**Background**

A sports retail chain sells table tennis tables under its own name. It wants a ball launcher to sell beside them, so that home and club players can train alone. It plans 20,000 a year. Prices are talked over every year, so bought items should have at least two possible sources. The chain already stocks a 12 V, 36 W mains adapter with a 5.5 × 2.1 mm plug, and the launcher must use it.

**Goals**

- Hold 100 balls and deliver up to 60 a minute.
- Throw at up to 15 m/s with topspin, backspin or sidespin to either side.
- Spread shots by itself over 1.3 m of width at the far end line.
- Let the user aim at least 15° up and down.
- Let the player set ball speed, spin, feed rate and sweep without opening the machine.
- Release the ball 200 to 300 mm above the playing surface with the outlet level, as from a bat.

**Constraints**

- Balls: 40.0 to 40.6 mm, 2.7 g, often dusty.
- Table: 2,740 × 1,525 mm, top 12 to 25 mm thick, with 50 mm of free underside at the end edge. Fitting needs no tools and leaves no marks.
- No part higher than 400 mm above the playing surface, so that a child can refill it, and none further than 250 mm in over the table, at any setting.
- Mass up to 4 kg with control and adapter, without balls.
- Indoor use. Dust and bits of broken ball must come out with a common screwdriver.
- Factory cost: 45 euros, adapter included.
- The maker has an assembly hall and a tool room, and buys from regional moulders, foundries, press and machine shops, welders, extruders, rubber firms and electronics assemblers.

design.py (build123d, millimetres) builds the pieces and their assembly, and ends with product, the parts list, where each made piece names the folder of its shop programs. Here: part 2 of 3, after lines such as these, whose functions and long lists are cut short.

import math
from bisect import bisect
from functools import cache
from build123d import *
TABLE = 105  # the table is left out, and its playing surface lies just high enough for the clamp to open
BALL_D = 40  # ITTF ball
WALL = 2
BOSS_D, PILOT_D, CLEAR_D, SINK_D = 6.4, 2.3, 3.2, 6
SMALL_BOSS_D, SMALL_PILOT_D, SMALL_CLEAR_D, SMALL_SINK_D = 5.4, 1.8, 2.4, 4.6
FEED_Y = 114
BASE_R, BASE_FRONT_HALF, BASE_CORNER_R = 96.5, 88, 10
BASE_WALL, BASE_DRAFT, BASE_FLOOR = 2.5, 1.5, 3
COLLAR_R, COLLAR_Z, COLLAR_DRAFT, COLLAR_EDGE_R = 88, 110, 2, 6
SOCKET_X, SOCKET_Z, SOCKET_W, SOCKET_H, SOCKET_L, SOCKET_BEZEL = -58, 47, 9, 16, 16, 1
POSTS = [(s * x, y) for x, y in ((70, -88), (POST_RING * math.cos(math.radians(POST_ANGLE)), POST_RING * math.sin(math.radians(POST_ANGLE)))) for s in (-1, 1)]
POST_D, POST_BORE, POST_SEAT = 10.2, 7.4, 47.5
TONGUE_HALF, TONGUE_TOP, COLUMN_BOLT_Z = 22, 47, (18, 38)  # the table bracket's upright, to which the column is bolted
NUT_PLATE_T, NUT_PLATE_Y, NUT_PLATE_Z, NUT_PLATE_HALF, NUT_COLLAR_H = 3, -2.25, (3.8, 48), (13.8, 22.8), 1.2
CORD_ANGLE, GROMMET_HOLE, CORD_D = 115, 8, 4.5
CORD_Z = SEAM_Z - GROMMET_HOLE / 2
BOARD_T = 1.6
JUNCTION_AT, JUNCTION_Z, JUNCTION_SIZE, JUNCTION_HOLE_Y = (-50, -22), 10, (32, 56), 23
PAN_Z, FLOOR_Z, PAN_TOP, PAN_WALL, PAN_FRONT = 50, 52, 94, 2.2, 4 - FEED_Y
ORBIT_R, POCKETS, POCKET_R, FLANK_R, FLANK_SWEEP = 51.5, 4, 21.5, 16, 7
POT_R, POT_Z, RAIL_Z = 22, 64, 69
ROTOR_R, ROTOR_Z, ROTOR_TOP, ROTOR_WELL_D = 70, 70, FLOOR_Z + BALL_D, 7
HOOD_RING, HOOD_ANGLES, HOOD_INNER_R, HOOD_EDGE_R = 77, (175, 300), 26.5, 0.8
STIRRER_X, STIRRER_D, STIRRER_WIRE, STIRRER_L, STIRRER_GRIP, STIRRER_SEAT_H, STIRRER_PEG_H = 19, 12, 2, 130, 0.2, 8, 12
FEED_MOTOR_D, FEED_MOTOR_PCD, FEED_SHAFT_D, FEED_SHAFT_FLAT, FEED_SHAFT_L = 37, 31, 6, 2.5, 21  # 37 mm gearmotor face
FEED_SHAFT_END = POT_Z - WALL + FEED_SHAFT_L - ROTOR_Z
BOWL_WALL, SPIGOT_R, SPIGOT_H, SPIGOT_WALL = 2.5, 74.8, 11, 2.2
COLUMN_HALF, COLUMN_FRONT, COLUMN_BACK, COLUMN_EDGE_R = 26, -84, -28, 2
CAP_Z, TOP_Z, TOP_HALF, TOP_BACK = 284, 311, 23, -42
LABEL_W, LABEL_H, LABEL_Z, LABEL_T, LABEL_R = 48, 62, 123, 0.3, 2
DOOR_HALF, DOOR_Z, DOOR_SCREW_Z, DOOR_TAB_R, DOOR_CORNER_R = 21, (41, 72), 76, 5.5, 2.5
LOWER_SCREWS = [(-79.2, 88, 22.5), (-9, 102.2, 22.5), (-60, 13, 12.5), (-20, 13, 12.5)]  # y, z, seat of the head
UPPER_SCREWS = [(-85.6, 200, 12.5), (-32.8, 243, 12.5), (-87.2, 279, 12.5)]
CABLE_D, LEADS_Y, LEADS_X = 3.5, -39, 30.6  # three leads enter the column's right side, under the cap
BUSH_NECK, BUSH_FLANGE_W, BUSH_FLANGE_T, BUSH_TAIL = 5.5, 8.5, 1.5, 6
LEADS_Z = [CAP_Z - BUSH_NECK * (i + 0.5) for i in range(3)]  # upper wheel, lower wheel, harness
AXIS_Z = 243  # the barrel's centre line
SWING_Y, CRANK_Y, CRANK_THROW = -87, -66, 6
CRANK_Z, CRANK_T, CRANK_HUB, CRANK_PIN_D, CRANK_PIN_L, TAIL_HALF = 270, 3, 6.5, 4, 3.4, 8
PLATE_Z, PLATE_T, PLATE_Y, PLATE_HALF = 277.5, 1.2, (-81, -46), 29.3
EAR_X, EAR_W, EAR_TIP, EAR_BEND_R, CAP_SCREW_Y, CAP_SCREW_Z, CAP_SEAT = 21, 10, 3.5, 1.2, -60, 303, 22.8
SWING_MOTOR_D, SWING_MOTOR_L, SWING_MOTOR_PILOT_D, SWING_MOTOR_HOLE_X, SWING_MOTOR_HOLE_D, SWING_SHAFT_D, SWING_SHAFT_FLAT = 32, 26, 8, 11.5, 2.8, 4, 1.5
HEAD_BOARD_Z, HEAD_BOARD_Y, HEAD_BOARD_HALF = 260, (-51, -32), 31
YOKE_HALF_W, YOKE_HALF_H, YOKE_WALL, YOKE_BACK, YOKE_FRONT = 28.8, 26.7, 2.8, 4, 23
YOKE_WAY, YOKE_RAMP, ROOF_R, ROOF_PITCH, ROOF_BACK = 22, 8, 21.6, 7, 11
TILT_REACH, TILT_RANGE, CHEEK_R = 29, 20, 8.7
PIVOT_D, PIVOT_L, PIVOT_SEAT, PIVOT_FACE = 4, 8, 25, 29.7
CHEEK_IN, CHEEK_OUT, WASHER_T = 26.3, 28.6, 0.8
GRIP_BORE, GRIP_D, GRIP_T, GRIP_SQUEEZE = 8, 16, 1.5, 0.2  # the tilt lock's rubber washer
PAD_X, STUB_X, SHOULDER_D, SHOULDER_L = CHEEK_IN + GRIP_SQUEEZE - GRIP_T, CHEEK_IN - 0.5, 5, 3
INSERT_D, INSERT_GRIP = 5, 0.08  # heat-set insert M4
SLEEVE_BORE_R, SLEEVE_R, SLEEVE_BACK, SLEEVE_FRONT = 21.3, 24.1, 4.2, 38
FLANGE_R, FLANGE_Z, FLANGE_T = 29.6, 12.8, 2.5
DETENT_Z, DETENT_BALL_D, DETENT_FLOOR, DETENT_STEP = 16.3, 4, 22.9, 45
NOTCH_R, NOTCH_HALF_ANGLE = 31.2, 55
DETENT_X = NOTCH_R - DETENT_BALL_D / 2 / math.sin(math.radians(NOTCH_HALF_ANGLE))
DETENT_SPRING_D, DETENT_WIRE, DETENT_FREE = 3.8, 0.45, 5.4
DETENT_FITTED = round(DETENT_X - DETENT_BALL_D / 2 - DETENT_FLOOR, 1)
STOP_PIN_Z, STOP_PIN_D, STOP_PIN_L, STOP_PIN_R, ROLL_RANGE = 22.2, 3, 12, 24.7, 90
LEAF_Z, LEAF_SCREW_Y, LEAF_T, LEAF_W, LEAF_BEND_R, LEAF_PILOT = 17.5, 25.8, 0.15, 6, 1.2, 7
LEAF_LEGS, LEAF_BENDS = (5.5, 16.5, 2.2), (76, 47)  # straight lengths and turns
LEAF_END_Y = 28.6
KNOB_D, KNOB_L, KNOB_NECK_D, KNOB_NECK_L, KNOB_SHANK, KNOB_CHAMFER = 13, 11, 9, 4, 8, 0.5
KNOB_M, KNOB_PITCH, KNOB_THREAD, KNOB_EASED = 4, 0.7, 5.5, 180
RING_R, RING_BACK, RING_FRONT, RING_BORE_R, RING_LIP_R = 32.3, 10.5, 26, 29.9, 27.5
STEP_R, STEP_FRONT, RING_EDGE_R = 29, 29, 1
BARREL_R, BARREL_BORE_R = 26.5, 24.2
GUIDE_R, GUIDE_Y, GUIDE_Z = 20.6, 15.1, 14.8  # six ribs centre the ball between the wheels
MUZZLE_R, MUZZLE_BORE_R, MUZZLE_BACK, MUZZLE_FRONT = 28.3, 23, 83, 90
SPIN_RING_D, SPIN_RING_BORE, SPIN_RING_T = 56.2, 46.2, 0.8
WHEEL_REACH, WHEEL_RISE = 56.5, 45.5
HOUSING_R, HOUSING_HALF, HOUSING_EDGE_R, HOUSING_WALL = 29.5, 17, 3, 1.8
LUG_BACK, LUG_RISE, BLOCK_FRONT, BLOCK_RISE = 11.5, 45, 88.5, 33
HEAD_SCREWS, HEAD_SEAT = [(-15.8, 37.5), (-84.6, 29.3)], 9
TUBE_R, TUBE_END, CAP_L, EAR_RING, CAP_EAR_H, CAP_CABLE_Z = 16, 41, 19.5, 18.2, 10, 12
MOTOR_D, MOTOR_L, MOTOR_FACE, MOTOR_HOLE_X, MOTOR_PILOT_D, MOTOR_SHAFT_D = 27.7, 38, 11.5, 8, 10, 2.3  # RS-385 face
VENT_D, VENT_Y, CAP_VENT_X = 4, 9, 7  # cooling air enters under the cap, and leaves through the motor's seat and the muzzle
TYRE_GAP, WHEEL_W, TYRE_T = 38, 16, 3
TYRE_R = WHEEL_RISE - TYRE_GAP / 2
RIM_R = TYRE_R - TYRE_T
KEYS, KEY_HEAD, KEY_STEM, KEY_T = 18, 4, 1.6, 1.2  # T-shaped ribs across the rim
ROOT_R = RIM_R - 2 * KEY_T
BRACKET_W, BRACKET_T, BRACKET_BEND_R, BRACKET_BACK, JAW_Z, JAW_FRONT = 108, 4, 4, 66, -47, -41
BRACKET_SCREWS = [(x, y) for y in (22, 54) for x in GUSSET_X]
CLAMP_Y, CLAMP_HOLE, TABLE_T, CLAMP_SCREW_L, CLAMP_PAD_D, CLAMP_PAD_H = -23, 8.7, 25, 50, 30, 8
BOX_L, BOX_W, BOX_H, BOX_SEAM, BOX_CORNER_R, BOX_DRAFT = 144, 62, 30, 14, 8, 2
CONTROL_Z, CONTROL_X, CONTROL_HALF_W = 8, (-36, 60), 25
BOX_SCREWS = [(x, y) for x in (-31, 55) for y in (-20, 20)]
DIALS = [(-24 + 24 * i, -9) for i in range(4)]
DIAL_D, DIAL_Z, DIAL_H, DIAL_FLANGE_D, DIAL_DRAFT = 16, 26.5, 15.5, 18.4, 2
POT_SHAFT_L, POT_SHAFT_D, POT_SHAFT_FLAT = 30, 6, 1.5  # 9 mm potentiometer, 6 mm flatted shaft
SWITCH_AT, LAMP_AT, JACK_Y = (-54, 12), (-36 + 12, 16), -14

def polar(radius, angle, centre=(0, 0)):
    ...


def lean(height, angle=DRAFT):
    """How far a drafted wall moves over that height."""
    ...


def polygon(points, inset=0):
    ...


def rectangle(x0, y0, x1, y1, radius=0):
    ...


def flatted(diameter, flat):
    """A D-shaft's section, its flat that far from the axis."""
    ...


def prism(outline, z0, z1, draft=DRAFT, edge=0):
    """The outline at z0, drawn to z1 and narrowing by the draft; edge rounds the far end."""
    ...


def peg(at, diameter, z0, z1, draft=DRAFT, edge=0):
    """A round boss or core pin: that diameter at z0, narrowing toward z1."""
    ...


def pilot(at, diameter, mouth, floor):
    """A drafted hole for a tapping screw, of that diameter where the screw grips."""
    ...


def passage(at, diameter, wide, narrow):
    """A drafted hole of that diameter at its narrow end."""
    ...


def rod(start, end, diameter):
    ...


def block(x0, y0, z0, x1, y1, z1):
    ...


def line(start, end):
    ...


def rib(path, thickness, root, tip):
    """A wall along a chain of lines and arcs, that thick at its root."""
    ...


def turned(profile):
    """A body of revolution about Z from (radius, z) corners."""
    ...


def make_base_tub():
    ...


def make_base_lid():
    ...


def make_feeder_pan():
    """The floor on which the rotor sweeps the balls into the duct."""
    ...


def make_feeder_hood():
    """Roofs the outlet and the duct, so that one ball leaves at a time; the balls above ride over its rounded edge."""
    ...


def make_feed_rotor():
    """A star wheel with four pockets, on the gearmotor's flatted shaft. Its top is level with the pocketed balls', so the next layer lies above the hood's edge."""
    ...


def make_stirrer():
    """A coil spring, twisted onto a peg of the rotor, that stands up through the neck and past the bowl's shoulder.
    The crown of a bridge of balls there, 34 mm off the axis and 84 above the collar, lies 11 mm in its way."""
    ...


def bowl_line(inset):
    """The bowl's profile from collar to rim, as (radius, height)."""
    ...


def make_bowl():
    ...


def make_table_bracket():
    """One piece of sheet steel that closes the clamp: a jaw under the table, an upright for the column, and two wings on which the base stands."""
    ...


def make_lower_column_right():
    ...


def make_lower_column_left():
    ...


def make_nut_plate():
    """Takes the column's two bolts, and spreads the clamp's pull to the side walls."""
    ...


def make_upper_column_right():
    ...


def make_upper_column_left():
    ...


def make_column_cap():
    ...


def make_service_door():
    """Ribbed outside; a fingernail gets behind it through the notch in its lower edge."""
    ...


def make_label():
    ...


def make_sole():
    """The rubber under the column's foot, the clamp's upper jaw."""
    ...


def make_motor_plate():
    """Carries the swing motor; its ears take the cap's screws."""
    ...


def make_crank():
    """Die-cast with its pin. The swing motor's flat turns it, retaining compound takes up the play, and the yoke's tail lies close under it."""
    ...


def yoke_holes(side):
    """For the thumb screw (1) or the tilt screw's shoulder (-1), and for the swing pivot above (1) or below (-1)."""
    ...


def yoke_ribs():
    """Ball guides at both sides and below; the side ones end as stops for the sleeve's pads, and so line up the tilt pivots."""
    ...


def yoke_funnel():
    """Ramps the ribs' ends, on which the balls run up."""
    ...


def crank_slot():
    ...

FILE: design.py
def make_yoke():
    """A frame round the ball's way that swings in the column's window; the head tilts between its cheeks."""
    w, h, t, nose = YOKE_HALF_W, YOKE_HALF_H, YOKE_WALL, TILT_REACH + CHEEK_R + 1
    corner = (YOKE_FRONT, h)
    touch = math.degrees(math.atan2(h, YOKE_FRONT - TILT_REACH) - math.acos(CHEEK_R / math.hypot(h, YOKE_FRONT - TILT_REACH)))
    with BuildPart() as cheeks:
        with BuildSketch(Plane.ZY):
            with BuildLine():
                tip = CenterArc((TILT_REACH, 0), CHEEK_R, -touch, 2 * touch)
                Polyline(tip @ 1, corner, (-40, h + 5), (-40, -h - 5), (YOKE_FRONT, -h), tip @ 0)
            make_face()
        extrude(amount=w + 1, both=True)
    with BuildPart() as yoke:
        for end in (nose, -YOKE_BACK):
            grow = lean(abs(end))
            add(prism(rectangle(-w, -h, w, h, 1.5), 0, end))
            add(prism(rectangle(t - w - grow, t - h - grow, w - t + grow, h - t + grow), end, 0), mode=Mode.SUBTRACT)
        add(cheeks.part, mode=Mode.INTERSECT)
        add([guide - yoke_funnel() for guide in yoke_ribs()])
        for s in (-1, 1):
            # Flat seats for the screws' heads, a lead-in for the sleeve, and pivot bosses
            add(rod((s * (CHEEK_IN + 1), 0, TILT_REACH), (s * CHEEK_OUT, 0, TILT_REACH), 9.6))
            extrude(Plane.XZ * polygon([(s * CHEEK_IN, nose - 3), (s * (CHEEK_IN + 1.2), nose), (s * CHEEK_IN, nose)]), amount=CHEEK_R, both=True, mode=Mode.SUBTRACT)
            add(rod((0, s * (h - 1), 0), (0, s * PIVOT_FACE, 0), 2 * YOKE_BACK - 0.4))
        # The tail in which the crank pin runs
        add(prism(rectangle(-TAIL_HALF, h - t + 0.1, TAIL_HALF, h - 0.1), -1, SWING_Y - CRANK_Y - CRANK_THROW - 7))
        # Five ribs make a hollow roof that centres the rising ball; three of them reach back under the tail, to the elbow's outer guide
        for x in range(-2 * ROOF_PITCH, 3 * ROOF_PITCH, ROOF_PITCH):
            for end in (YOKE_FRONT - 3, -ROOF_BACK if abs(x) < TAIL_HALF else -YOKE_BACK):
                add(prism(rectangle(x - 0.9, ROOF_R / 2, x + 0.9, h - 1), 0, end) - passage((0, 0), 2 * ROOF_R, end, 0))
        add([crank_slot(), *yoke_holes(1), *yoke_holes(-1)], mode=Mode.SUBTRACT)
    return yoke.part


def sleeve_holes(side):
    """The seat of the tilt pivot's heat-set insert and, on the right, the detent's pocket."""
    holes = [rod((side * (SLEEVE_BORE_R - 0.5), 0, 0), (side * CHEEK_IN, 0, 0), INSERT_D - INSERT_GRIP)]
    return holes + [rod((DETENT_FLOOR, 0, DETENT_Z), (FLANGE_R + 1, 0, DETENT_Z), DETENT_BALL_D + 0.15)] * (side > 0)


def make_roll_sleeve():
    """Tilts in the yoke; the head closes round its flange and rolls on it. The rubber washer is stretched over the stub of its right pad."""
    face, pad = FLANGE_Z + FLANGE_T, GRIP_D / 2
    with BuildPart() as sleeve:
        add(turned([(SLEEVE_R - 0.1, SLEEVE_BACK), (SLEEVE_R, FLANGE_Z), (FLANGE_R, FLANGE_Z), (FLANGE_R, face), (SLEEVE_R, face), (SLEEVE_R - lean(SLEEVE_FRONT - face), SLEEVE_FRONT), (0, SLEEVE_FRONT), (0, SLEEVE_BACK)]))
        for s in (-1, 1):
            with BuildSketch(Plane.YZ.offset(s * PAD_X)):
                Circle(pad)
                Polygon((-pad, 0), (pad, 0), (pad + 0.2, FLANGE_Z), (-pad - 0.2, FLANGE_Z), align=None)
            extrude(amount=-s * 6)
            add(rod((s * PAD_X, 0, 0), (s * STUB_X, 0, 0), GRIP_BORE + 0.3))
            add(prism(rectangle(-1.9, s * (SLEEVE_R - 1), 1.9, s * (RING_LIP_R - 0.4)), FLANGE_Z, SLEEVE_BACK))  # tilt stop
            add(prism(rectangle(s * (SLEEVE_R - 1), -STOP_PIN_D / 2 + lean(STOP_PIN_Z - face), s * (FLANGE_R - 0.8), -STOP_PIN_D / 2 - 3.6), face, STOP_PIN_Z + 1.3, edge=0.7))  # roll stop
        add(prism(rectangle(SLEEVE_R - 1, -3.6, FLANGE_R - 0.3, 3.6), face, DETENT_Z + 3.6))
        add(peg((0, LEAF_SCREW_Y), SMALL_BOSS_D, face, LEAF_Z))
        # The bore funnels the ball to the head's ribs
        add(turned([(0, -pad - 0.5), (YOKE_WAY + 0.4, -pad - 0.5), (SLEEVE_BORE_R + 0.2, -3), (SLEEVE_BORE_R, SLEEVE_BACK + 1), (GUIDE_R, FLANGE_Z), (GUIDE_R + lean(SLEEVE_FRONT - FLANGE_Z), SLEEVE_FRONT), (0, SLEEVE_FRONT)]), mode=Mode.SUBTRACT)
        # The leaf's slot lies in a flat, so that the rolling head meets no edge of it
        add([prism(rectangle(-half, low, half, FLANGE_R), SLEEVE_FRONT, LEAF_Z) for half, low in ((LEAF_W / 2 + 0.5, 18), (LEAF_W + 2, SLEEVE_R - 1))], mode=Mode.SUBTRACT)
        add(peg((0, LEAF_SCREW_Y), SMALL_PILOT_D, LEAF_Z, LEAF_Z - LEAF_PILOT, 0), mode=Mode.SUBTRACT)
        add(sleeve_holes(1) + sleeve_holes(-1), mode=Mode.SUBTRACT)
    return sleeve.part


def make_ball_leaf():
    """Holds the leading ball back from the wheels until the next one pushes it; it ends inside the sleeve, clear of all that rolls."""
    with BuildPart() as leaf:
        with BuildSketch(Plane.YZ):
            with BuildLine():
                leg = Line((LEAF_END_Y - LEAF_SCREW_Y, LEAF_T / 2), (LEAF_END_Y - LEAF_SCREW_Y - LEAF_LEGS[0], LEAF_T / 2))
                for turn, length in zip(LEAF_BENDS, LEAF_LEGS[1:]):
                    bend = JernArc(leg @ 1, leg % 1, LEAF_BEND_R + LEAF_T / 2, -turn)
                    leg = Line(bend @ 1, bend @ 1 + (bend % 1) * length)
            trace(line_width=LEAF_T)
        extrude(amount=LEAF_W / 2, both=True)
        add(peg((0, 0), SMALL_CLEAR_D, 0, LEAF_T, 0), mode=Mode.SUBTRACT)
    return leaf.part


def make_detent_spring():
    bore = DETENT_SPRING_D / 2 - DETENT_WIRE
    return turned([(bore, 0), (DETENT_SPRING_D / 2, 0), (DETENT_SPRING_D / 2, DETENT_FITTED), (bore, DETENT_FITTED)])


def make_thumb_screw():
    """The tilt lock: M4, with a knurled head."""
    with BuildPart() as screw:
        add([peg((0, 0), KNOB_M, 0, -KNOB_SHANK, 0), peg((0, 0), KNOB_NECK_D, 0, KNOB_NECK_L, 0), peg((0, 0), KNOB_D, KNOB_NECK_L, KNOB_NECK_L + KNOB_L, 0)])
        circles = screw.edges().filter_by(GeomType.CIRCLE)
        chamfer(circles.group_by(Axis.Z)[0] + circles.group_by(SortBy.RADIUS)[-1], KNOB_CHAMFER)
    return screw.part


def drum(radius, back, front, edge=0):
    """Half a cylinder about the barrel's axis, with drafted ends; edge rounds them."""
    with BuildPart() as half:
        add(rod((1 - back, 0, 0), (-1 - front, 0, 0), 2 * radius) & prism(rectangle(-back, -40, -front, 40), 0, 40))
        if edge:
            fillet(half.edges().filter_by(GeomType.LINE, reverse=True), edge)
    return half.part


def stadium(radius):
    with BuildSketch() as plan:
        with Locations((-WHEEL_REACH, 0)):
            SlotCenterToCenter(2 * WHEEL_RISE, 2 * radius, rotation=90)
    return plan.sketch


def head_bores():
    return [drum(RING_LIP_R, RING_BACK - 3, RING_BACK + 3), drum(MUZZLE_BORE_R, MUZZLE_BACK - 3, MUZZLE_FRONT + 3)]


def make_head_half():
    """One of two like halves, each with one motor. It lies as moulded: X along the machine's y, Y up, Z out from the seam."""
    motor = (-WHEEL_REACH, WHEEL_RISE)
    ears = [(motor[0] + s * EAR_RING, motor[1]) for s in (-1, 1)]
    inside, pin_head = HOUSING_HALF - WALL, STOP_PIN_R + STOP_PIN_L
    screws = [(x, s * y) for x, y in HEAD_SCREWS for s in (-1, 1)]
    thrust = RING_FRONT - HOUSING_WALL
    with BuildPart() as room:
        add(prism(stadium(HOUSING_R - HOUSING_WALL), 0, inside, 1, 1.2))
        add(drum(BARREL_BORE_R, RING_FRONT - 4, MUZZLE_BACK + 0.5))
        # The lugs are cored out on both sides of the ring's front wall, on which the sleeve's stops slide all round
        for back, front in ((LUG_BACK + HOUSING_WALL, thrust), (RING_FRONT, RING_FRONT + 6 - HOUSING_WALL)):
            add(prism(rectangle(-back, HOUSING_WALL - LUG_RISE, -front, LUG_RISE - HOUSING_WALL, 1.5), 0, inside - 1))
        # Detent track, stop pin's ribs, screw bosses, ball guides and motor seat
        add(prism(rectangle(-DETENT_Z - 1.4, -37, -DETENT_Z + 1.4, 37), inside, 0), mode=Mode.SUBTRACT)
        for s in (-1, 1):
            add([rib([line((-DETENT_Z, s * y), (-thrust, s * y))], t, inside, 0) for y, t in ((31.5, 1.6), (pin_head + 0.5, 3))], mode=Mode.SUBTRACT)
            add(rib([line((-SLEEVE_FRONT - 1.2, s * GUIDE_Y), (-WHEEL_REACH - 13, s * GUIDE_Y))], 1.6, GUIDE_R, GUIDE_Z), mode=Mode.SUBTRACT)
        add(rib([line((-SLEEVE_FRONT - 1.2, 0), (-WHEEL_REACH - 13, 0))], 1.8, BARREL_R, GUIDE_R), mode=Mode.SUBTRACT)
        add([peg(at, SMALL_SINK_D + 2.4, HOUSING_HALF, 0) for at in screws], mode=Mode.SUBTRACT)
        add(peg(motor, 2 * TUBE_R - 0.4, HOUSING_HALF, MOTOR_FACE - WALL), mode=Mode.SUBTRACT)
        add([drum(RING_BORE_R, RING_BACK + HOUSING_WALL, thrust), drum(STEP_R - HOUSING_WALL, thrust - 1, STEP_FRONT - HOUSING_WALL)])
    with BuildPart() as half:
        add(prism(stadium(HOUSING_R), 0, HOUSING_HALF, 1, HOUSING_EDGE_R))
        add([drum(BARREL_R, RING_FRONT - 2, MUZZLE_BACK + 2), drum(RING_R, RING_BACK, RING_FRONT, RING_EDGE_R), drum(STEP_R, RING_FRONT - 3, STEP_FRONT, RING_EDGE_R), drum(MUZZLE_R, MUZZLE_BACK, MUZZLE_FRONT, RING_EDGE_R / 2)])
        add(prism(rectangle(-LUG_BACK, -LUG_RISE, -RING_FRONT - 6, LUG_RISE, 3), 0, HOUSING_HALF - 1, edge=1))
        add(prism(rectangle(-MUZZLE_BACK + 3, -BLOCK_RISE, -BLOCK_FRONT, BLOCK_RISE, 1.5), 0, HOUSING_HALF + 0.4, edge=0.6))
        # Motor tube with its screw ribs and a stiffening rib
        add(peg(motor, 2 * (TUBE_R + lean(TUBE_END - inside)), inside + 1, TUBE_END))
        add([peg(at, SMALL_BOSS_D + 2 * lean(TUBE_END - inside), inside + 1, TUBE_END) for at in ears])
        add(rib([line(*ears)], 3.6, inside + 1, TUBE_END))
        add(rib([line(motor, (motor[0], motor[1] + TUBE_R + 1))], 2.4, inside + 1, TUBE_END - 0.5))
        add([room.part, *head_bores()], mode=Mode.SUBTRACT)
        add(peg(motor, MOTOR_D + 0.2 + 2 * lean(TUBE_END - MOTOR_FACE), TUBE_END, MOTOR_FACE), mode=Mode.SUBTRACT)
        add(peg(motor, MOTOR_PILOT_D + 0.15, MOTOR_FACE, MOTOR_FACE - WALL, 0), mode=Mode.SUBTRACT)
        add([peg((motor[0] + s * MOTOR_HOLE_X, motor[1]), 2.7, MOTOR_FACE, MOTOR_FACE - WALL, 0) for s in (-1, 1)], mode=Mode.SUBTRACT)
        add([peg((motor[0], motor[1] + s * VENT_Y), VENT_D, MOTOR_FACE, MOTOR_FACE - WALL, 0) for s in (-1, 1)], mode=Mode.SUBTRACT)
        for at in ears:
            add([pilot(at, SMALL_PILOT_D, TUBE_END, TUBE_END - 9), peg(at, 2.8, inside - 1, TUBE_END - 9)], mode=Mode.SUBTRACT)
        for x, y in HEAD_SCREWS:
            # A spigot and its recess line the halves up
            add(peg((x, y), 4.2, 0, -1, 0))
            add(peg((x, -y), 4.4, 0, 1.2, 0), mode=Mode.SUBTRACT)
            add([passage((x, -y), SMALL_CLEAR_D, 0, HEAD_SEAT), peg((x, -y), SMALL_SINK_D, HOUSING_HALF + 1, HEAD_SEAT), pilot((x, y), SMALL_PILOT_D, -1, inside - 1)], mode=Mode.SUBTRACT)
        for low, high, d in ((RING_LIP_R, pin_head, STOP_PIN_D + 0.05), (pin_head, pin_head + 1.1, STOP_PIN_D + 2.2)):
            add([rod((-STOP_PIN_Z, s * low, 0), (-STOP_PIN_Z, s * high, 0), d) for s in (-1, 1)], mode=Mode.SUBTRACT)  # seat of an ISO 2341 pin
        # Detent notches inside the ring, and a tick outside for each of the middle three
        flank = 2.2 * math.tan(math.radians(NOTCH_HALF_ANGLE))
        for angle in range(0, 181, DETENT_STEP):
            notch = Plane((-DETENT_Z - 2.4, 0, 0), x_dir=(0, 1, 0), z_dir=(1, 0, 0)) * polygon([(NOTCH_R, 0), (NOTCH_R - 2.2, flank), (NOTCH_R - 2.2, -flank)])
            extrude(notch.rotate(Axis.X, angle), amount=4.8, dir=(1, 0, 0), mode=Mode.SUBTRACT)
            if 0 < angle < 180:
                tick = Plane((-RING_BACK - 3, 0, 0), x_dir=(0, 1, 0), z_dir=(1, 0, 0)) * polygon([(RING_R - 0.3, 0), (RING_R + 0.3, -0.8), (RING_R + 0.3, 0.8)])
                extrude(tick.rotate(Axis.X, angle), amount=4, dir=(1, 0, 0), mode=Mode.SUBTRACT)
    return half.part


def cap_openings(reach=TUBE_R + 4):
    """The cable's hole between two vents, all on the underside."""
    vents = [block(s * CAP_VENT_X - 1, 5 - TUBE_R, CAP_CABLE_Z - 3, s * CAP_VENT_X + 1, -reach, CAP_CABLE_Z + 3) for s in (-1, 1)]
    return [rod((0, 3 - TUBE_R, CAP_CABLE_Z), (0, -reach, CAP_CABLE_Z), CABLE_D + 0.2), *vents]


def make_motor_cap():
    ears = [(s * EAR_RING, 0) for s in (-1, 1)]
    with BuildPart() as cap:
        add(peg((0, 0), 2 * TUBE_R, 0, CAP_L, edge=1.5))
        add([peg(at, SMALL_BOSS_D, 0, CAP_EAR_H) for at in ears])
        add(rib([line(*ears)], 3.2, 0, CAP_EAR_H))
        add(prism(rectangle(-3.6, -TUBE_R - 1.8, 3.6, -TUBE_R + 3, 1.5), 0, CAP_CABLE_Z + 4, edge=1))  # cable boss
        add(peg((0, 0), MOTOR_D + 0.8, 0, CAP_L - HOUSING_WALL), mode=Mode.SUBTRACT)
        add([*cap_openings(), *[passage(at, SMALL_CLEAR_D, CAP_EAR_H, 0) for at in ears]], mode=Mode.SUBTRACT)
    return cap.part


def make_spin_ring():
    with BuildPart() as ring:
        with BuildSketch():
            Circle(SPIN_RING_D / 2)
            Circle(SPIN_RING_BORE / 2, mode=Mode.SUBTRACT)
        extrude(amount=SPIN_RING_T)
    return ring.part


def rim_plan():
    """The hub's rim, with the T-shaped ribs under whose heads the tyre is cured."""
    with BuildSketch() as plan:
        Circle(ROOT_R)
        with PolarLocations(RIM_R - KEY_T / 2, KEYS):
            Rectangle(KEY_T, KEY_HEAD)
        with PolarLocations(ROOT_R + KEY_T / 2, KEYS):
            Rectangle(2 * KEY_T, KEY_STEM)
    return plan.sketch


def make_wheel_hub():
    """Pressed on the knurl of the motor's shaft. Its ribs hold the tyre down and drive it, and the bead round its middle holds it sideways."""
    with BuildPart() as hub:
        add([prism(rim_plan(), 0, s * WHEEL_W / 2) for s in (-1, 1)])
        add([peg((0, 0), 2 * (ROOT_R - 1.8), s * WHEEL_W / 2, s) for s in (-1, 1)], mode=Mode.SUBTRACT)
        add(turned([(0, 6.5), (3.1, 6.5), (3.2, 1), (RIM_R + 0.8, 0.8), (RIM_R + 0.8, -0.8), (3.2, -1), (3.1, -4.5), (0, -4.5)]))
        add(peg((0, 0), MOTOR_SHAFT_D - 0.08, -4.5, 6.5, 0), mode=Mode.SUBTRACT)
        add(peg((0, 0), MOTOR_SHAFT_D + 0.6, 6.5, 6.1, 45), mode=Mode.SUBTRACT)
    return hub.part


def tyre_ring():
    side = [(TYRE_R - 0.1, WHEEL_W / 2 - 1), (TYRE_R - 0.7, WHEEL_W / 2), (ROOT_R - 1, WHEEL_W / 2)]
    return turned([(TYRE_R, 0), *side, *[(r, -z) for r, z in reversed(side)]])


def make_tyre():
    """Cured on the primed hub and under its ribs: at 9000 rpm each rib holds 15 N, which is 0.25 MPa in the rubber between two heads."""
    with BuildPart() as tyre:
        add(tyre_ring())
        add(make_wheel_hub(), mode=Mode.SUBTRACT)
    return tyre.part


# ---------------------------------------------------------------- knob box and boards


def box_plan(inset=0):
    return rectangle(inset - BOX_L / 2, inset - BOX_W / 2, BOX_L / 2 - inset, BOX_W / 2 - inset, BOX_CORNER_R - inset)


def box_ports():
    """The supply jack's hole and the cord's, on the seam."""
    return [rod((-BOX_L / 2 - 2, JACK_Y, BOX_SEAM), (-BOX_L / 2 + 4, JACK_Y, BOX_SEAM), 8.1), rod((BOX_L / 2 + 2, 0, BOX_SEAM), (BOX_L / 2 - 4, 0, BOX_SEAM), GROMMET_HOLE)]


def make_box_bottom():
    with BuildPart() as shell:
        add(prism(box_plan(), BOX_SEAM, 0, BOX_DRAFT, 3))
        add(prism(box_plan(WALL), BOX_SEAM, WALL, BOX_DRAFT, 1), mode=Mode.SUBTRACT)
        for at in BOX_SCREWS:
            add(peg(at, SINK_D + 3.2, 1, CONTROL_Z - 1) + peg(at, BOSS_D, CONTROL_Z - 1, CONTROL_Z))
            add([peg(at, SINK_D + 0.2, 0, CONTROL_Z - 3), peg(at, CLEAR_D, CONTROL_Z - 3, CONTROL_Z, 0)], mode=Mode.SUBTRACT)
        add(box_ports(), mode=Mode.SUBTRACT)
    return shell.part


def make_box_top():
    with BuildPart() as shell:
        add(prism(box_plan(), BOX_SEAM, BOX_H, BOX_DRAFT, 3))
        add(prism(box_plan(WALL), BOX_SEAM, BOX_H - WALL, BOX_DRAFT, 1), mode=Mode.SUBTRACT)
        for at in BOX_SCREWS:
            add(peg(at, BOSS_D + 0.2, BOX_H - 1, CONTROL_Z + BOARD_T))
            add(pilot(at, PILOT_D, CONTROL_Z + BOARD_T, BOX_H - WALL), mode=Mode.SUBTRACT)
        for x in (-20, 40):
            for s in (-1, 1):
                # Tongues that pilot in the bottom shell
                edge = BOX_W / 2 - WALL - 0.25
                add(prism(rectangle(x - 0.8, s * (edge - 2.2), x + 0.8, s * (edge + 0.9)), BOX_H - 1.6, BOX_SEAM))
                add(prism(rectangle(x - 0.6, s * (edge - 2), x + 0.6, s * edge), BOX_SEAM, BOX_SEAM - 2.5))
        add([peg(at, DIAL_D + 0.6, BOX_H, BOX_H - WALL, 0) for at in DIALS], mode=Mode.SUBTRACT)
        add(peg(LAMP_AT, 3.1, BOX_H, BOX_H - WALL, 0), mode=Mode.SUBTRACT)
        add(block(SWITCH_AT[0] - 9.46, SWITCH_AT[1] - 6.35, BOX_H - WALL, SWITCH_AT[0] + 9.46, SWITCH_AT[1] + 6.35, BOX_H), mode=Mode.SUBTRACT)  # 19 x 12.7 rocker switch
        add(box_ports(), mode=Mode.SUBTRACT)
        for at in DIALS:
            for angle in range(-60, 241, 60):
                add(rib([line(polar(DIAL_D / 2 + 1.6, angle, at), polar(DIAL_D / 2 + 2.9, angle, at))], 0.8, BOX_H, BOX_H - 0.3), mode=Mode.SUBTRACT)
    return shell.part


def make_dial():
    """The shaft's flat turns it; the shaft's end and a flange under the box's top keep it on."""
    seat = CONTROL_Z + BOARD_T + POT_SHAFT_L - DIAL_Z
    with BuildPart() as dial:
        add([peg((0, 0), DIAL_D, 0, DIAL_H, DIAL_DRAFT, 1.2), peg((0, 0), DIAL_FLANGE_D, 0, 1.2, DIAL_DRAFT)])
        add(peg((0, 0), DIAL_D - 3, 0, seat, DIAL_DRAFT), mode=Mode.SUBTRACT)
        add(peg((0, 0), POT_SHAFT_D + 3, seat, seat - 8))
        add(prism(flatted(POT_SHAFT_D + 0.1 + 2 * lean(8), POT_SHAFT_FLAT + 0.05 + lean(8)), seat - 8, seat), mode=Mode.SUBTRACT)
        add(rib([line((0, 2), (0, DIAL_D / 2 - 2.6))], 1.2, DIAL_H, DIAL_H + 0.6))  # pointer
    return dial.part


def bare_board(x0, y0, x1, y1, holes):
    with BuildPart() as board:
        with BuildSketch():
            add(rectangle(x0, y0, x1, y1))
            if holes:
                with Locations(*holes):
                    Circle(CLEAR_D / 2, mode=Mode.SUBTRACT)
        extrude(amount=BOARD_T)
    return board.part


def make_control_board():
    with BuildPart() as board:
        add(bare_board(CONTROL_X[0], -CONTROL_HALF_W, CONTROL_X[1], CONTROL_HALF_W, BOX_SCREWS))
        with Locations(*[(x + 0.5, y + s * 4.4) for x, y in DIALS for s in (-1, 1)]):
            Hole(1)  # the potentiometers' lugs
    return board.part


def make_junction_board():
    w, l = JUNCTION_SIZE
    return bare_board(-w / 2, -l / 2, w / 2, l / 2, [(0, -JUNCTION_HOLE_Y), (0, JUNCTION_HOLE_Y)])


def make_head_board():
    depth = HEAD_BOARD_Y[1] - HEAD_BOARD_Y[0]
    return bare_board(-HEAD_BOARD_HALF, -depth / 2, HEAD_BOARD_HALF, depth / 2, [])


# ---------------------------------------------------------------- bought parts

SCREW_HEADS = {2.2: (4.2, 1.8), 2.5: (5, 2.1), 2.9: (5.5, 2.4), 3: (5.6, 2.4), 4: (8, 3.1), 4.2: (8, 3.5)}
PLUG_PITCH, PLUG_ENDS = {"XH": 2.5, "PH": 2}, {"XH": 2.4, "PH": 1.9}  # JST headers by series
PLUG_H, PLUG_W = {"XH": 9.8, "PH": 8}, {"XH": 5.8, "PH": 4.5}  # with their plugs
FEED_GEARBOX_L, FEED_CAN_D, FEED_CAN_L = 26.5, 33, 23
ADAPTER_SIZE, DC_PLUG_L = (100, 48, 31), 26
HARNESS_PLUG_L, HARNESS_NECK_L, HARNESS_RELIEF_L = 18, 4, 9
STAR_NUT_H, STAR_NUT_THREAD, LOCK_NUT_H, CLINCH_NUT_H = 20, 10, 3.2, 4
HEAP_TOP, HEAP_SLOPE, HEAP_TURN, HEAP_LEAN = 262, 0.5, 350, 0.05  # the cone that the balls fill above the collar, and how they are poured
HEAP_THROAT = 50  # above that height, the innermost balls lean on the turning stirrers

HEAP_COLOURS = ("WWOWOWOWWOOWOWWOWOWWWOOOWWOWOWWWOWOWWWWOOWOOWOWWWWWOOOOWOWWOWOWWOOWWWWWWWOWOO"
                "WOWWOWOWWOOWOWWOWWOWOOWOWWWWOOOOWOOOWOOOOOWWWOWOOWWWOWWOWWWOOWOWOWOWWOOWWOOOW")  # orange or white, as poured


@cache
def pan_screw(d, length, pointed=True):
    head, high = SCREW_HEADS[d]
    tip = [(0.1 * d, -length), (d / 2, 0.8 * d - length)] if pointed else [(0.39 * d, -length), (d / 2, 0.12 * d - length)]
    with BuildPart() as screw:
        add(turned([(0, -length), *tip, (d / 2, 0), (head / 2, 0), (head / 2, 0.55 * high), (0.32 * head, high), (0, high)]))
        with Locations((0, 0, high)):
            Box(0.5 * head, 0.12 * head, high, mode=Mode.SUBTRACT)
            Box(0.12 * head, 0.5 * head, high, mode=Mode.SUBTRACT)
    return screw.part


def ring(bore, outside, z0, z1):
    return turned([(bore / 2, z0), (outside / 2, z0), (outside / 2, z1), (bore / 2, z1)])


def dowel(d, length):
    return turned([(0, 0), (0.4 * d, 0), (d / 2, 0.1 * d), (d / 2, length - 0.1 * d), (0.4 * d, length), (0, length)])


def grooved_pin(d, length):
    """ISO 8745: three grooves along one half. The ridges beside them, which bite 0.2 into the hole, are left out"""
    with BuildPart() as pin:
        add(dowel(d, length))
        with PolarLocations(d / 2, 3):
            Box(0.8, 0.4, length, mode=Mode.SUBTRACT)
    return pin.part


def hex_nut(d, flats, high):
    with BuildPart() as nut:
        with BuildSketch():
            RegularPolygon(flats / 2, 6, major_radius=False)
            Circle(d / 2, mode=Mode.SUBTRACT)
        extrude(amount=high)
    return nut.part


def sphere(d):
    with BuildPart() as ball:
        Sphere(d / 2)
    return ball.part


def motor_case(steps, boss, shaft_d, holes, hole_d):
    """A motor's outside behind its face at z = 0: steps are (diameter, length), the boss stands before the face."""
    with BuildPart() as case:
        add(peg((0, 0), boss[0], 0, boss[1], 0))
        back = 0
        for d, length in steps:
            add(peg((0, 0), d, -back, -back - length, 0, 0.8))
            back += length
        add([block(x - 0.2, -1.4, -back, x + 0.2, 1.4, -back - 3) for x in (-10, 10)])  # terminals
        add([peg((0, 0), shaft_d + 0.06, boss[1], -8, 0), *[peg(at, hole_d, 0, -5, 0) for at in holes]], mode=Mode.SUBTRACT)
    return case.part


def motor_shaft(d, flat, start, end, tapped=0):
    with BuildPart() as shaft:
        add([peg((0, 0), d, -8, start, 0), prism(flatted(d, flat), start, end, 0)])
        if tapped:
            add(peg((0, 0), tapped, end, end - 8, 0), mode=Mode.SUBTRACT)
    return shaft.part


def knurled_shaft(d, start, end):
    """A straight knurl near the tip. Its crests, which stand 0.1 proud and cut into the hub, are drawn at the shaft's diameter"""
    with BuildPart() as shaft:
        add(peg((0, 0), d, -8, end, 0))
        with Locations((0, 0, (start + end - 1) / 2)):
            with PolarLocations(d / 2, 10):
                Box(0.24, 0.24, end - 1 - start, rotation=(0, 0, 45), mode=Mode.SUBTRACT)
    return shaft.part


def clamp_screw():
    """A rigid levelling foot, upside down: the rim of its dished base is at z = 0."""
    r, end = CLAMP_PAD_D / 2, -CLAMP_PAD_H - CLAMP_SCREW_L
    return turned([(0, -0.6), (r - 3.6, -0.6), (r - 3, 0), (r, 0), (r, -3), (7, -CLAMP_PAD_H), (3, -CLAMP_PAD_H), (3, end + 0.6), (2.4, end), (0, end)])


def star_nut():
    """DIN 6336 K, with a blind M6 bush; the hub's face is at z = 0."""
    with BuildPart() as star:
        add(peg((0, 0), 14, 0, -STAR_NUT_H / 2, 0))
        with BuildSketch(Plane.XY.offset(-STAR_NUT_H)):
            Circle(16)
            with PolarLocations(18, 7):
                Circle(4.5, mode=Mode.SUBTRACT)
        extrude(amount=STAR_NUT_H / 2)
        add(peg((0, 0), 6, 0, -STAR_NUT_THREAD - 2, 0), mode=Mode.SUBTRACT)
    return star.part


def cable_tie():
    """Drawn tight round a cable along Z, just inside a wall, it takes the pull off the terminals."""
    return ring(CABLE_D, CABLE_D + 2.2, -1.25, 1.25) + block(CABLE_D / 2 + 0.3, -2, -2.5, CABLE_D / 2 + 3.6, 2, 1)


def lead_bush():
    """Moulded on its lead, with a square neck that slides down a slot in a wall from z = 0 to -WALL."""
    neck, flange = BUSH_NECK / 2, BUSH_FLANGE_W / 2
    with BuildPart() as bush:
        add(block(-neck, -neck, 0.1, neck, neck, -WALL - 0.1))
        add([block(-neck, -flange, z, neck, flange, z + BUSH_FLANGE_T) for z in (0.1, -WALL - 0.1 - BUSH_FLANGE_T)])
        add(peg((0, 0), BUSH_NECK - 0.3, 0.1 + BUSH_FLANGE_T, BUSH_FLANGE_T + BUSH_TAIL, 4))
        with Locations((0, 0, BUSH_FLANGE_T + BUSH_TAIL)):
            Hole(CABLE_D / 2)
    return bush.part


def grommet(wall):
    """A strain relief bush, moulded on the cord, in a wall from z = 0 to that thickness."""
    return turned([(CORD_D / 2, -5), (3.4, -5), (4, -1.5), (5.5, -1.5), (5.5, 0), (GROMMET_HOLE / 2, 0), (GROMMET_HOLE / 2, wall), (5, wall), (4, wall + 2), (CORD_D / 2, wall + 2)])


def shoulder_screw():
    """The left tilt pivot: its shoulder seats on the insert, and the yoke's cheek turns on the shoulder."""
    return pan_screw(4, SHOULDER_L + 4, False) + peg((0, 0), SHOULDER_D, 0, -SHOULDER_L, 0)


def header(series, ways):
    length, width = PLUG_PITCH[series] * ways + PLUG_ENDS[series], PLUG_W[series]
    return block(-length / 2, -width / 2, 0, length / 2, width / 2, PLUG_H[series])


def harness_socket():
    """The wall's face is at z = 0; the bezel before it takes the plug's push, and a collar behind it the pull."""
    with BuildPart() as socket:
        add([block(-SOCKET_W / 2, -SOCKET_H / 2, 0, SOCKET_W / 2, SOCKET_H / 2, -SOCKET_L), block(-SOCKET_W / 2 - 2, -SOCKET_H / 2, -3, SOCKET_W / 2 + 2, SOCKET_H / 2 - 1, -4.2)])
        add(block(-SOCKET_W / 2 - 1.2, -SOCKET_H / 2, 0, SOCKET_W / 2 + 1.2, SOCKET_H / 2, SOCKET_BEZEL))
        add(block(-2.25, -6, SOCKET_BEZEL, 2.25, 6, SOCKET_BEZEL - 9), mode=Mode.SUBTRACT)
    return socket.part


def harness_plug():
    """A flat grip, a round neck and a ribbed tail."""
    neck_end = HARNESS_PLUG_L + HARNESS_NECK_L
    with BuildPart() as plug:
        add([block(-2.28, -6.03, -9, 2.28, 6.03, 0), prism(rectangle(-4.3, -8.3, 4.3, 8.3, 1.5), 0, HARNESS_PLUG_L, 2, 1)])
        add([peg((0, 0), 7.2, HARNESS_PLUG_L - 1, neck_end, 0, 0.6), peg((0, 0), 5.2, neck_end, neck_end + HARNESS_RELIEF_L, 3)])
        add([peg((0, 0), 6.4 - 0.4 * i, neck_end + 1 + 2.4 * i, neck_end + 2.4 * (i + 1), 0) for i in range(3)])
    return plug.part


def potentiometer():
    with BuildPart() as body:
        add(block(-4.9, -6, 0, 4.9, 6, 6.8))
        add(peg((0, 0), POT_SHAFT_D + 0.06, 6.8, 2, 0), mode=Mode.SUBTRACT)
    return body.part


def potentiometer_shaft():
    with BuildPart() as shaft:
        add([peg((0, 0), POT_SHAFT_D, 2, POT_SHAFT_L - 10, 0), prism(flatted(POT_SHAFT_D, POT_SHAFT_FLAT), POT_SHAFT_L - 10, POT_SHAFT_L, 0)])
    return shaft.part


def rocker_switch():
    with BuildPart() as switch:
        add([block(-9.5, -6.35, -11, 9.5, 6.35, 0), block(-10.5, -7.5, 0, 10.5, 7.5, 2), block(-3.9, -2.4, -17.1, 3.9, 2.4, -11)])
        extrude(Plane.XZ * polygon([(-8.3, 2), (8.3, 2), (8.3, 5.1), (0, 3), (-8.3, 3)]), amount=5, both=True)
    return switch.part


def lamp():
    with BuildPart() as led:
        add([block(-1.5, -0.25, -4, 1.5, 0.25, 0), peg((0, 0), 3.8, 0, 1, 0), peg((0, 0), 3, 1, 5.16, 0, 1.49)])
    return led.part


def adapter():
    length, width, high = ADAPTER_SIZE
    return prism(rectangle(-length / 2, -width / 2, length / 2, width / 2, 5), 0, high, 1, 3)


def heap():
    """The load of balls, from the feeder up round the stirrers, each dropped into the lowest hollow. Gives the centres and what each lies on."""
    apart, tips, swept = BALL_D + 0.04, ROTOR_TOP + STIRRER_L - COLLAR_Z, STIRRER_X + STIRRER_D / 2
    wall = sorted((p.X, p.Y) for p in bowl_line(BOWL_WALL + apart / 2).positions([i / 400 for i in range(401)]))
    balls = [(*polar(ORBIT_R, HOOD_ANGLES[0] + 15 + 47 * i), PAN_TOP + WALL + apart / 2 - COLLAR_Z) for i in range(3)]
    balls += [(*polar(wall[0][0], HEAP_TURN + 50 * i), wall[0][1]) for i in range(4)]
    supports, firm = [["Feeder hood-1"]] * 3 + [["Bowl-1"]] * 4, {0, 1, 2}  # firm: it lies on a flat, or well up on three others

    def landings(spot, near):
        """The heights at which a ball that falls there meets the bowl, the room that the stirrers sweep, and those balls."""
        r = math.hypot(*spot)
        k = max(bisect(wall, (r, 0)), 1)
        if k == len(wall):
            return [(math.inf, None)]
        (r0, z0), (r1, z1) = wall[k - 1], wall[k]
        found = [(z0 + (z1 - z0) * (r - r0) / (r1 - r0), "Bowl-1")]
        if r < swept + BALL_D / 2:
            found.append((tips + math.sqrt((BALL_D / 2) ** 2 - max(r - swept, 0) ** 2), None))
        return found + [(balls[i][2] + math.sqrt(apart**2 - off**2), i) for i in near if (off := math.dist(spot, balls[i][:2])) < apart]

    def height(spot, near):
        return max(z for z, _ in landings(spot, near))

    edge = int(wall[-1][0])
    spots = {(x, y): height((x, y), range(len(balls))) for x in range(-edge, edge, 3) for y in range(-edge, edge, 3)}
    barred = set()
    while free := [p for p, z in spots.items() if z < HEAP_TOP - HEAP_SLOPE * math.hypot(*p) and p not in barred]:
        spot = start = min(free, key=lambda p: spots[p] + HEAP_LEAN * p[0])
        near = [i for i, ball in enumerate(balls) if math.dist(spot, ball[:2]) < 1.5 * apart]
        for step in range(40):
            spot = min([spot, *(polar(3 * 0.8**step, turn + 7 * step, spot) for turn in range(0, 360, 10))], key=lambda p: height(p, near))
        level = height(spot, near)
        under = [what for z, what in landings(spot, near) if z > level - 0.1 and what is not None]
        seated = len(under) == 3 and "Bowl-1" not in under and all(level - balls[i][2] > apart / 3 for i in under)
        bearers = ["Bowl-1"] if "Bowl-1" in under else [i for i in under if seated or i in firm]
        if (level < HEAP_THROAT and not bearers) or (level > wall[-1][1] and len(under) < 3):  # it falls to the rotor, or off the heap
            barred |= {p for p in free if math.dist(p, start) < apart / 4}
            continue
        firm |= {len(balls)} if seated else set()
        balls.append((*spot, level))
        supports.append(bearers)
        covered = {p for p in spots if math.dist(p, spot) < apart}
        spots.update({p: max(spots[p], height(p, [len(balls) - 1])) for p in covered})
        barred -= covered
    return balls, supports


# ---------------------------------------------------------------- places

MACHINE = Location((0, 0, TABLE))
BASE = MACHINE * Location((0, FEED_Y, 0))
COLUMN = MACHINE * Plane.YZ.location
FRONT = Plane.XZ.location
YOKE = MACHINE * Location((0, SWING_Y, AXIS_Z)) * FRONT
SLEEVE = YOKE * Location((0, 0, TILT_REACH))
TILT_Y = SWING_Y - TILT_REACH
WHEEL_Y = TILT_Y - WHEEL_REACH
HALVES = [MACHINE * Location((0, TILT_Y, AXIS_Z), (0, turn, 0)) * Plane.YZ.location for turn in (0, 180)]
WHEELS = [half * Location((-WHEEL_REACH, WHEEL_RISE, 0)) for half in HALVES]
MOTORS = [wheel * Location((0, 0, MOTOR_FACE), (180, 0, 0)) for wheel in WHEELS]
SWING_MOTOR = MACHINE * Location((0, CRANK_Y, PLATE_Z + PLATE_T), (180, 0, 0))
FEED_MOTOR = BASE * Location((0, 0, POT_Z - WALL))
JUNCTION = BASE * Location((*JUNCTION_AT, JUNCTION_Z))
HEAD_BOARD = MACHINE * Location((0, sum(HEAD_BOARD_Y) / 2, HEAD_BOARD_Z))
CLAMP = MACHINE * Location((0, CLAMP_Y, 0))
STAR_NUT_Z = -TABLE_T - CLAMP_PAD_H - CLAMP_SCREW_L + STAR_NUT_THREAD
CLAMP_RANGE = [round(360 * mm) for mm in (JAW_Z + CLINCH_NUT_H + TABLE_T + CLAMP_PAD_H, JAW_Z - BRACKET_T - STAR_NUT_Z - LOCK_NUT_H)]  # for tops of 7 to 35 mm
CAPS = [wheel * Location((0, 0, TUBE_END), (0, 0, turn)) for wheel, turn in zip(WHEELS, (0, 180))]
CORD = BASE * Location((*polar(BASE_R + 0.05, CORD_ANGLE), CORD_Z), (0, 0, CORD_ANGLE)) * Location((0, 0, 0), (0, -90, 0))
BOX_AT, ADAPTER_AT = (30, 150), (-10, 80)
BOX = Location((*BOX_AT, 0), (0, 0, 180))
OVER = Location((0, 0, 0), (180, 0, 0))
MUZZLE_BALL = (0, TILT_Y - MUZZLE_BACK - 1.5, AXIS_Z - MUZZLE_BORE_R + BALL_D / 2 + 0.03)
NEXT_BALL = (0, TILT_Y - 23.5, AXIS_Z - 0.4)  # waits at the leaf

# Against swapped leads, the swing motor and the lamp have plugs of a smaller series, and the switch has three ways with the middle one empty.
# JST headers on the boards: reference, series, ways, place and turn
JUNCTION_HEADERS = [("J1", "XH", 6, (-9, 5), 90), ("J2", "XH", 2, (9, 9), 90), ("J3", "XH", 4, (0, -13), 0)]
HEAD_HEADERS = [(f"J{i}", series, ways, (x, LEADS_Y - sum(HEAD_BOARD_Y) / 2), 0) for i, (series, ways, x) in enumerate((("XH", 4, -2), ("XH", 2, -13.5), ("XH", 2, -22.5), ("PH", 2, 10)), 1)]
CONTROL_HEADERS = [("J1", "XH", 2, (-31.5, 2.5), 90), ("J2", "XH", 3, (-22, 5), 0), ("J3", "PH", 2, (-13, 20), 0), ("J4", "XH", 6, (55, 7), 90)]


def on_board(board, entry):
    *_, at, turn = entry
    return board * Location((*at, BOARD_T), (0, 0, turn))


def plug_top(board, entry):
    _, series, *_ = entry
    return tuple((on_board(board, entry) * Location((0, 0, PLUG_H[series]))).position)


def at(x, y, z):
    """A point of the machine, in the product's frame."""
    return [x, y, z + TABLE]


def in_box(x, y, z):
    return [BOX_AT[0] - x, BOX_AT[1] - y, z]


def copies(name, first, last=None):
    return [f"{name}-{i}" for i in (range(1, first + 1) if last is None else range(first, last + 1))]


if __name__ == "__main__":
    balls, supports = heap()
    white = [HEAP_COLOURS[i % len(HEAP_COLOURS)] == "W" for i in range(len(balls))]
    ball, head_half, motor_cap, hub, tyre = sphere(BALL_D), make_head_half(), make_motor_cap(), make_wheel_hub(), make_tyre()
    stirrer, dial, pivot_pin, tie, bush = make_stirrer(), make_dial(), grooved_pin(PIVOT_D, PIVOT_L), cable_tie(), lead_bush()
    insert, pot, pot_shaft = ring(KNOB_M, INSERT_D, -4, 0), potentiometer(), potentiometer_shaft()
    feed_holes = [polar(FEED_MOTOR_PCD / 2, a) for a in range(0, 360, 60)]
    swing_holes = [(s * SWING_MOTOR_HOLE_X, 0) for s in (-1, 1)]
    wheel_holes = [(s * MOTOR_HOLE_X, 0) for s in (-1, 1)]
    wheel_motor = motor_case([(MOTOR_D, MOTOR_L), (10, 2.5)], (MOTOR_PILOT_D, 2.5), MOTOR_SHAFT_D, wheel_holes, 2.5)
    wheel_shaft = knurled_shaft(MOTOR_SHAFT_D, 8, 16)
    two_way, three_way, four_way, six_way, small_two_way = header("XH", 2), header("XH", 3), header("XH", 4), header("XH", 6), header("PH", 2)
    sideways = [Location((0, 0, 0), (0, s * 90, 0)) for s in (1, -1)]
    long_screws, short_screws = LOWER_SCREWS[:2] + UPPER_SCREWS, LOWER_SCREWS[2:]

    assembly = Compound(children=[
        BASE * make_base_tub(),  # Base tub-1
        BASE * make_base_lid(),  # Base lid-1
        BASE * Location((0, 0, COLLAR_Z)) * make_bowl(),  # Bowl-1
        BASE * make_feeder_pan(),  # Feeder pan-1
        BASE * make_feeder_hood(),  # Feeder hood-1
        BASE * Location((0, 0, ROTOR_Z)) * make_feed_rotor(),  # Feed rotor-1
        *[BASE * Location((s * STIRRER_X, 0, ROTOR_TOP)) * stirrer for s in (-1, 1)],  # Stirrer
        FEED_MOTOR * motor_case([(FEED_MOTOR_D, FEED_GEARBOX_L), (FEED_CAN_D, FEED_CAN_L)], (12, 6), FEED_SHAFT_D, feed_holes, 3),  # Feed motor-1
        FEED_MOTOR * motor_shaft(FEED_SHAFT_D, FEED_SHAFT_FLAT, 7, FEED_SHAFT_L, 3),  # Feed motor shaft-1
        *[BASE * Location((*p, POT_Z)) * pan_screw(3, 6, False) for p in feed_holes[::2]],  # Feed motor screw
        BASE * Location((0, 0, ROTOR_Z + FEED_SHAFT_END + WALL)) * pan_screw(3, 8, False),  # Rotor screw-1
        *[BASE * Location((*polar(HOOD_RING, a), PAN_TOP + WALL)) * pan_screw(2.9, 9.5) for a in HOOD_ANGLES],  # Short screw
        *[JUNCTION * Location((0, s * JUNCTION_HOLE_Y, BOARD_T)) * pan_screw(2.9, 9.5) for s in (-1, 1)],  # Short screw
        *[BASE * Location((*p, POST_SEAT)) * OVER * pan_screw(2.9, 16) for p in POSTS],  # Case screw
        JUNCTION * make_junction_board(),  # Junction board-1
        on_board(JUNCTION, JUNCTION_HEADERS[0]) * six_way,  # Six-way header-1
        on_board(JUNCTION, JUNCTION_HEADERS[1]) * two_way,  # Two-way header-1
        on_board(JUNCTION, JUNCTION_HEADERS[2]) * four_way,  # Four-way header-1
        MACHINE * Location((SOCKET_X, 0, SOCKET_Z)) * FRONT * harness_socket(),  # Harness socket-1
        MACHINE * Location((SOCKET_X, -SOCKET_BEZEL, SOCKET_Z)) * FRONT * harness_plug(),  # Harness plug-1
        CORD * grommet(BASE_WALL + 0.5),  # Base grommet-1

        MACHINE * make_table_bracket(),  # Table bracket-1
        *[MACHINE * Location((*p, -BRACKET_T)) * OVER * pan_screw(4.2, 19) for p in BRACKET_SCREWS],  # Bracket screw
        CLAMP * Location((0, 0, JAW_Z)) * turned([(3, -0.9), (CLAMP_HOLE / 2, -0.9), (CLAMP_HOLE / 2, 0), (5.5, 0), (5.5, CLINCH_NUT_H), (3, CLINCH_NUT_H)]),  # Clamp nut-1
        CLAMP * Location((0, 0, -TABLE_T)) * clamp_screw(),  # Clamp screw-1
        CLAMP * Location((0, 0, STAR_NUT_Z)) * hex_nut(6, 10, LOCK_NUT_H),  # Lock nut-1
        CLAMP * Location((0, 0, STAR_NUT_Z)) * star_nut(),  # Star nut-1

        COLUMN * make_lower_column_right(),  # Lower column right-1
        COLUMN * make_lower_column_left(),  # Lower column left-1
        COLUMN * make_upper_column_right(),  # Upper column right-1
        COLUMN * make_upper_column_left(),  # Upper column left-1
        *[COLUMN * Location((y, z, -seat)) * OVER * pan_screw(2.9, 32) for y, z, seat in long_screws],  # Column screw
        *[COLUMN * Location((y, z, -seat)) * OVER * pan_screw(2.9, 22) for y, z, seat in short_screws],  # Foot screw
        MACHINE * Location((0, NUT_PLATE_Y, 0)) * FRONT * make_nut_plate(),  # Nut plate-1
        *[MACHINE * Location((LEADS_X, LEADS_Y, z)) * sideways[0] * bush for z in LEADS_Z],  # Lead bush
        *[MACHINE * Location((0, BRACKET_T, z), (-90, 0, 0)) * pan_screw(4, 12, False) for z in COLUMN_BOLT_Z],  # Column bolt
        MACHINE * Location((0, COLUMN_FRONT + WALL, 0)) * FRONT * make_service_door(),  # Service door-1
        MACHINE * Location((0, COLUMN_FRONT + 0.1, DOOR_SCREW_Z)) * FRONT * pan_screw(3, 8, False),  # Door screw-1
        MACHINE * Location((0, COLUMN_FRONT + 6, DOOR_SCREW_Z)) * FRONT * hex_nut(3, 5.5, 2.4),  # Door nut-1
        MACHINE * Location((0, COLUMN_FRONT, LABEL_Z)) * FRONT * make_label(),  # Label-1
        MACHINE * make_sole(),  # Sole-1
        MACHINE * Location((0, 0, CAP_Z)) * make_column_cap(),  # Column cap-1
        *[MACHINE * Location((0, CAP_SCREW_Y, CAP_SCREW_Z)) * turn * Location((0, 0, CAP_SEAT)) * pan_screw(2.2, 6.5) for turn in sideways],  # Small screw

        MACHINE * Location((0, CRANK_Y, PLATE_Z)) * make_motor_plate(),  # Motor plate-1
        SWING_MOTOR * motor_case([(SWING_MOTOR_D, 9), (SWING_MOTOR_D - 2, SWING_MOTOR_L - 9)], (SWING_MOTOR_PILOT_D, 1), SWING_SHAFT_D, swing_holes, 2.5),  # Swing motor-1
        SWING_MOTOR * Location((0, 0, 0), (0, 0, -90)) * motor_shaft(SWING_SHAFT_D, SWING_SHAFT_FLAT, PLATE_Z + PLATE_T - CRANK_Z - CRANK_HUB, PLATE_Z + PLATE_T - CRANK_Z),  # Swing motor shaft-1
        *[SWING_MOTOR * Location((*p, PLATE_T)) * pan_screw(2.5, 5, False) for p in swing_holes],  # Motor screw
        MACHINE * Location((0, CRANK_Y, CRANK_Z), (0, 0, 90)) * make_crank(),  # Crank-1
        HEAD_BOARD * make_head_board(),  # Head board-1
        on_board(HEAD_BOARD, HEAD_HEADERS[0]) * four_way,  # Four-way header-2
        *[on_board(HEAD_BOARD, entry) * two_way for entry in HEAD_HEADERS[1:3]],  # Two-way header
        on_board(HEAD_BOARD, HEAD_HEADERS[3]) * small_two_way,  # Small two-way header-1
        YOKE * make_yoke(),  # Yoke-1
        *[YOKE * Location((0, s * PIVOT_SEAT, 0), (-s * 90, 0, 0)) * pivot_pin for s in (1, -1)],  # Swing pin

        SLEEVE * make_roll_sleeve(),  # Roll sleeve-1
        *[SLEEVE * turn * Location((0, 0, STUB_X)) * insert for turn in sideways],  # Tilt insert
        SLEEVE * sideways[0] * Location((0, 0, PAD_X)) * ring(GRIP_BORE, GRIP_D, 0, GRIP_T),  # Friction washer-1
        SLEEVE * sideways[0] * Location((0, 0, CHEEK_OUT)) * ring(4.3, 9, 0, WASHER_T),  # Tilt washer-1
        SLEEVE * sideways[0] * Location((0, 0, CHEEK_OUT + WASHER_T)) * make_thumb_screw(),  # Thumb screw-1
        SLEEVE * sideways[1] * Location((0, 0, STUB_X + SHOULDER_L)) * shoulder_screw(),  # Tilt screw-1
        SLEEVE * Location((0, LEAF_SCREW_Y, LEAF_Z)) * make_ball_leaf(),  # Ball leaf-1
        SLEEVE * Location((0, LEAF_SCREW_Y, LEAF_Z + LEAF_T)) * pan_screw(2.2, 6.5),  # Small screw-3
        SLEEVE * Location((DETENT_FLOOR, 0, DETENT_Z)) * sideways[0] * make_detent_spring(),  # Detent spring-1
        SLEEVE * Location((DETENT_X, 0, DETENT_Z)) * sphere(DETENT_BALL_D),  # Detent ball-1

        *[half * head_half for half in HALVES],  # Head half
        *[half * Location((x, -y, HEAD_SEAT)) * pan_screw(2.2, 16) for half in HALVES for x, y in HEAD_SCREWS],  # Head screw
        HALVES[0] * Location((-STOP_PIN_Z, STOP_PIN_R, 0), (-90, 0, 0)) * (dowel(STOP_PIN_D, STOP_PIN_L + 0.5) + peg((0, 0), STOP_PIN_D + 2, STOP_PIN_L, STOP_PIN_L + 1, 0)),  # Roll stop pin-1
        *[motor * wheel_motor for motor in MOTORS],  # Wheel motor
        *[motor * wheel_shaft for motor in MOTORS],  # Wheel motor shaft
        *[motor * Location((*p, WALL)) * pan_screw(2.5, 5, False) for motor in MOTORS for p in wheel_holes],  # Motor screw
        *[wheel * hub for wheel in WHEELS],  # Wheel hub
        *[wheel * tyre for wheel in WHEELS],  # Tyre
        *[cap * motor_cap for cap in CAPS],  # Motor cap
        *[cap * Location((0, 4.2 - TUBE_R, CAP_CABLE_Z)) * FRONT * tie for cap in CAPS],  # Cable tie
        *[wheel * Location((s * EAR_RING, 0, TUBE_END + CAP_EAR_H)) * pan_screw(2.2, 16) for wheel in WHEELS for s in (-1, 1)],  # Head screw
        SLEEVE * Location((0, 0, MUZZLE_FRONT)) * make_spin_ring(),  # Spin ring-1

        BOX * make_box_bottom(),  # Box bottom-1
        BOX * make_box_top(),  # Box top-1
        BOX * Location((0, 0, CONTROL_Z)) * make_control_board(),  # Control board-1
        on_board(BOX * Location((0, 0, CONTROL_Z)), CONTROL_HEADERS[0]) * two_way,  # Two-way header-4
        on_board(BOX * Location((0, 0, CONTROL_Z)), CONTROL_HEADERS[1]) * three_way,  # Three-way header-1
        on_board(BOX * Location((0, 0, CONTROL_Z)), CONTROL_HEADERS[2]) * small_two_way,  # Small two-way header-2
        on_board(BOX * Location((0, 0, CONTROL_Z)), CONTROL_HEADERS[3]) * six_way,  # Six-way header-2
        *[BOX * Location((*p, CONTROL_Z + BOARD_T)) * pot for p in DIALS],  # Potentiometer
        *[BOX * Location((*p, CONTROL_Z + BOARD_T)) * pot_shaft for p in DIALS],  # Potentiometer shaft
        *[BOX * Location((*p, DIAL_Z)) * dial for p in DIALS],  # Dial
        *[BOX * Location((*p, CONTROL_Z - 3)) * OVER * pan_screw(2.9, 16) for p in BOX_SCREWS],  # Case screw
        BOX * Location((*SWITCH_AT, BOX_H)) * rocker_switch(),  # Power switch-1
        BOX * Location((*LAMP_AT, BOX_H - WALL - 1)) * lamp(),  # Power lamp-1
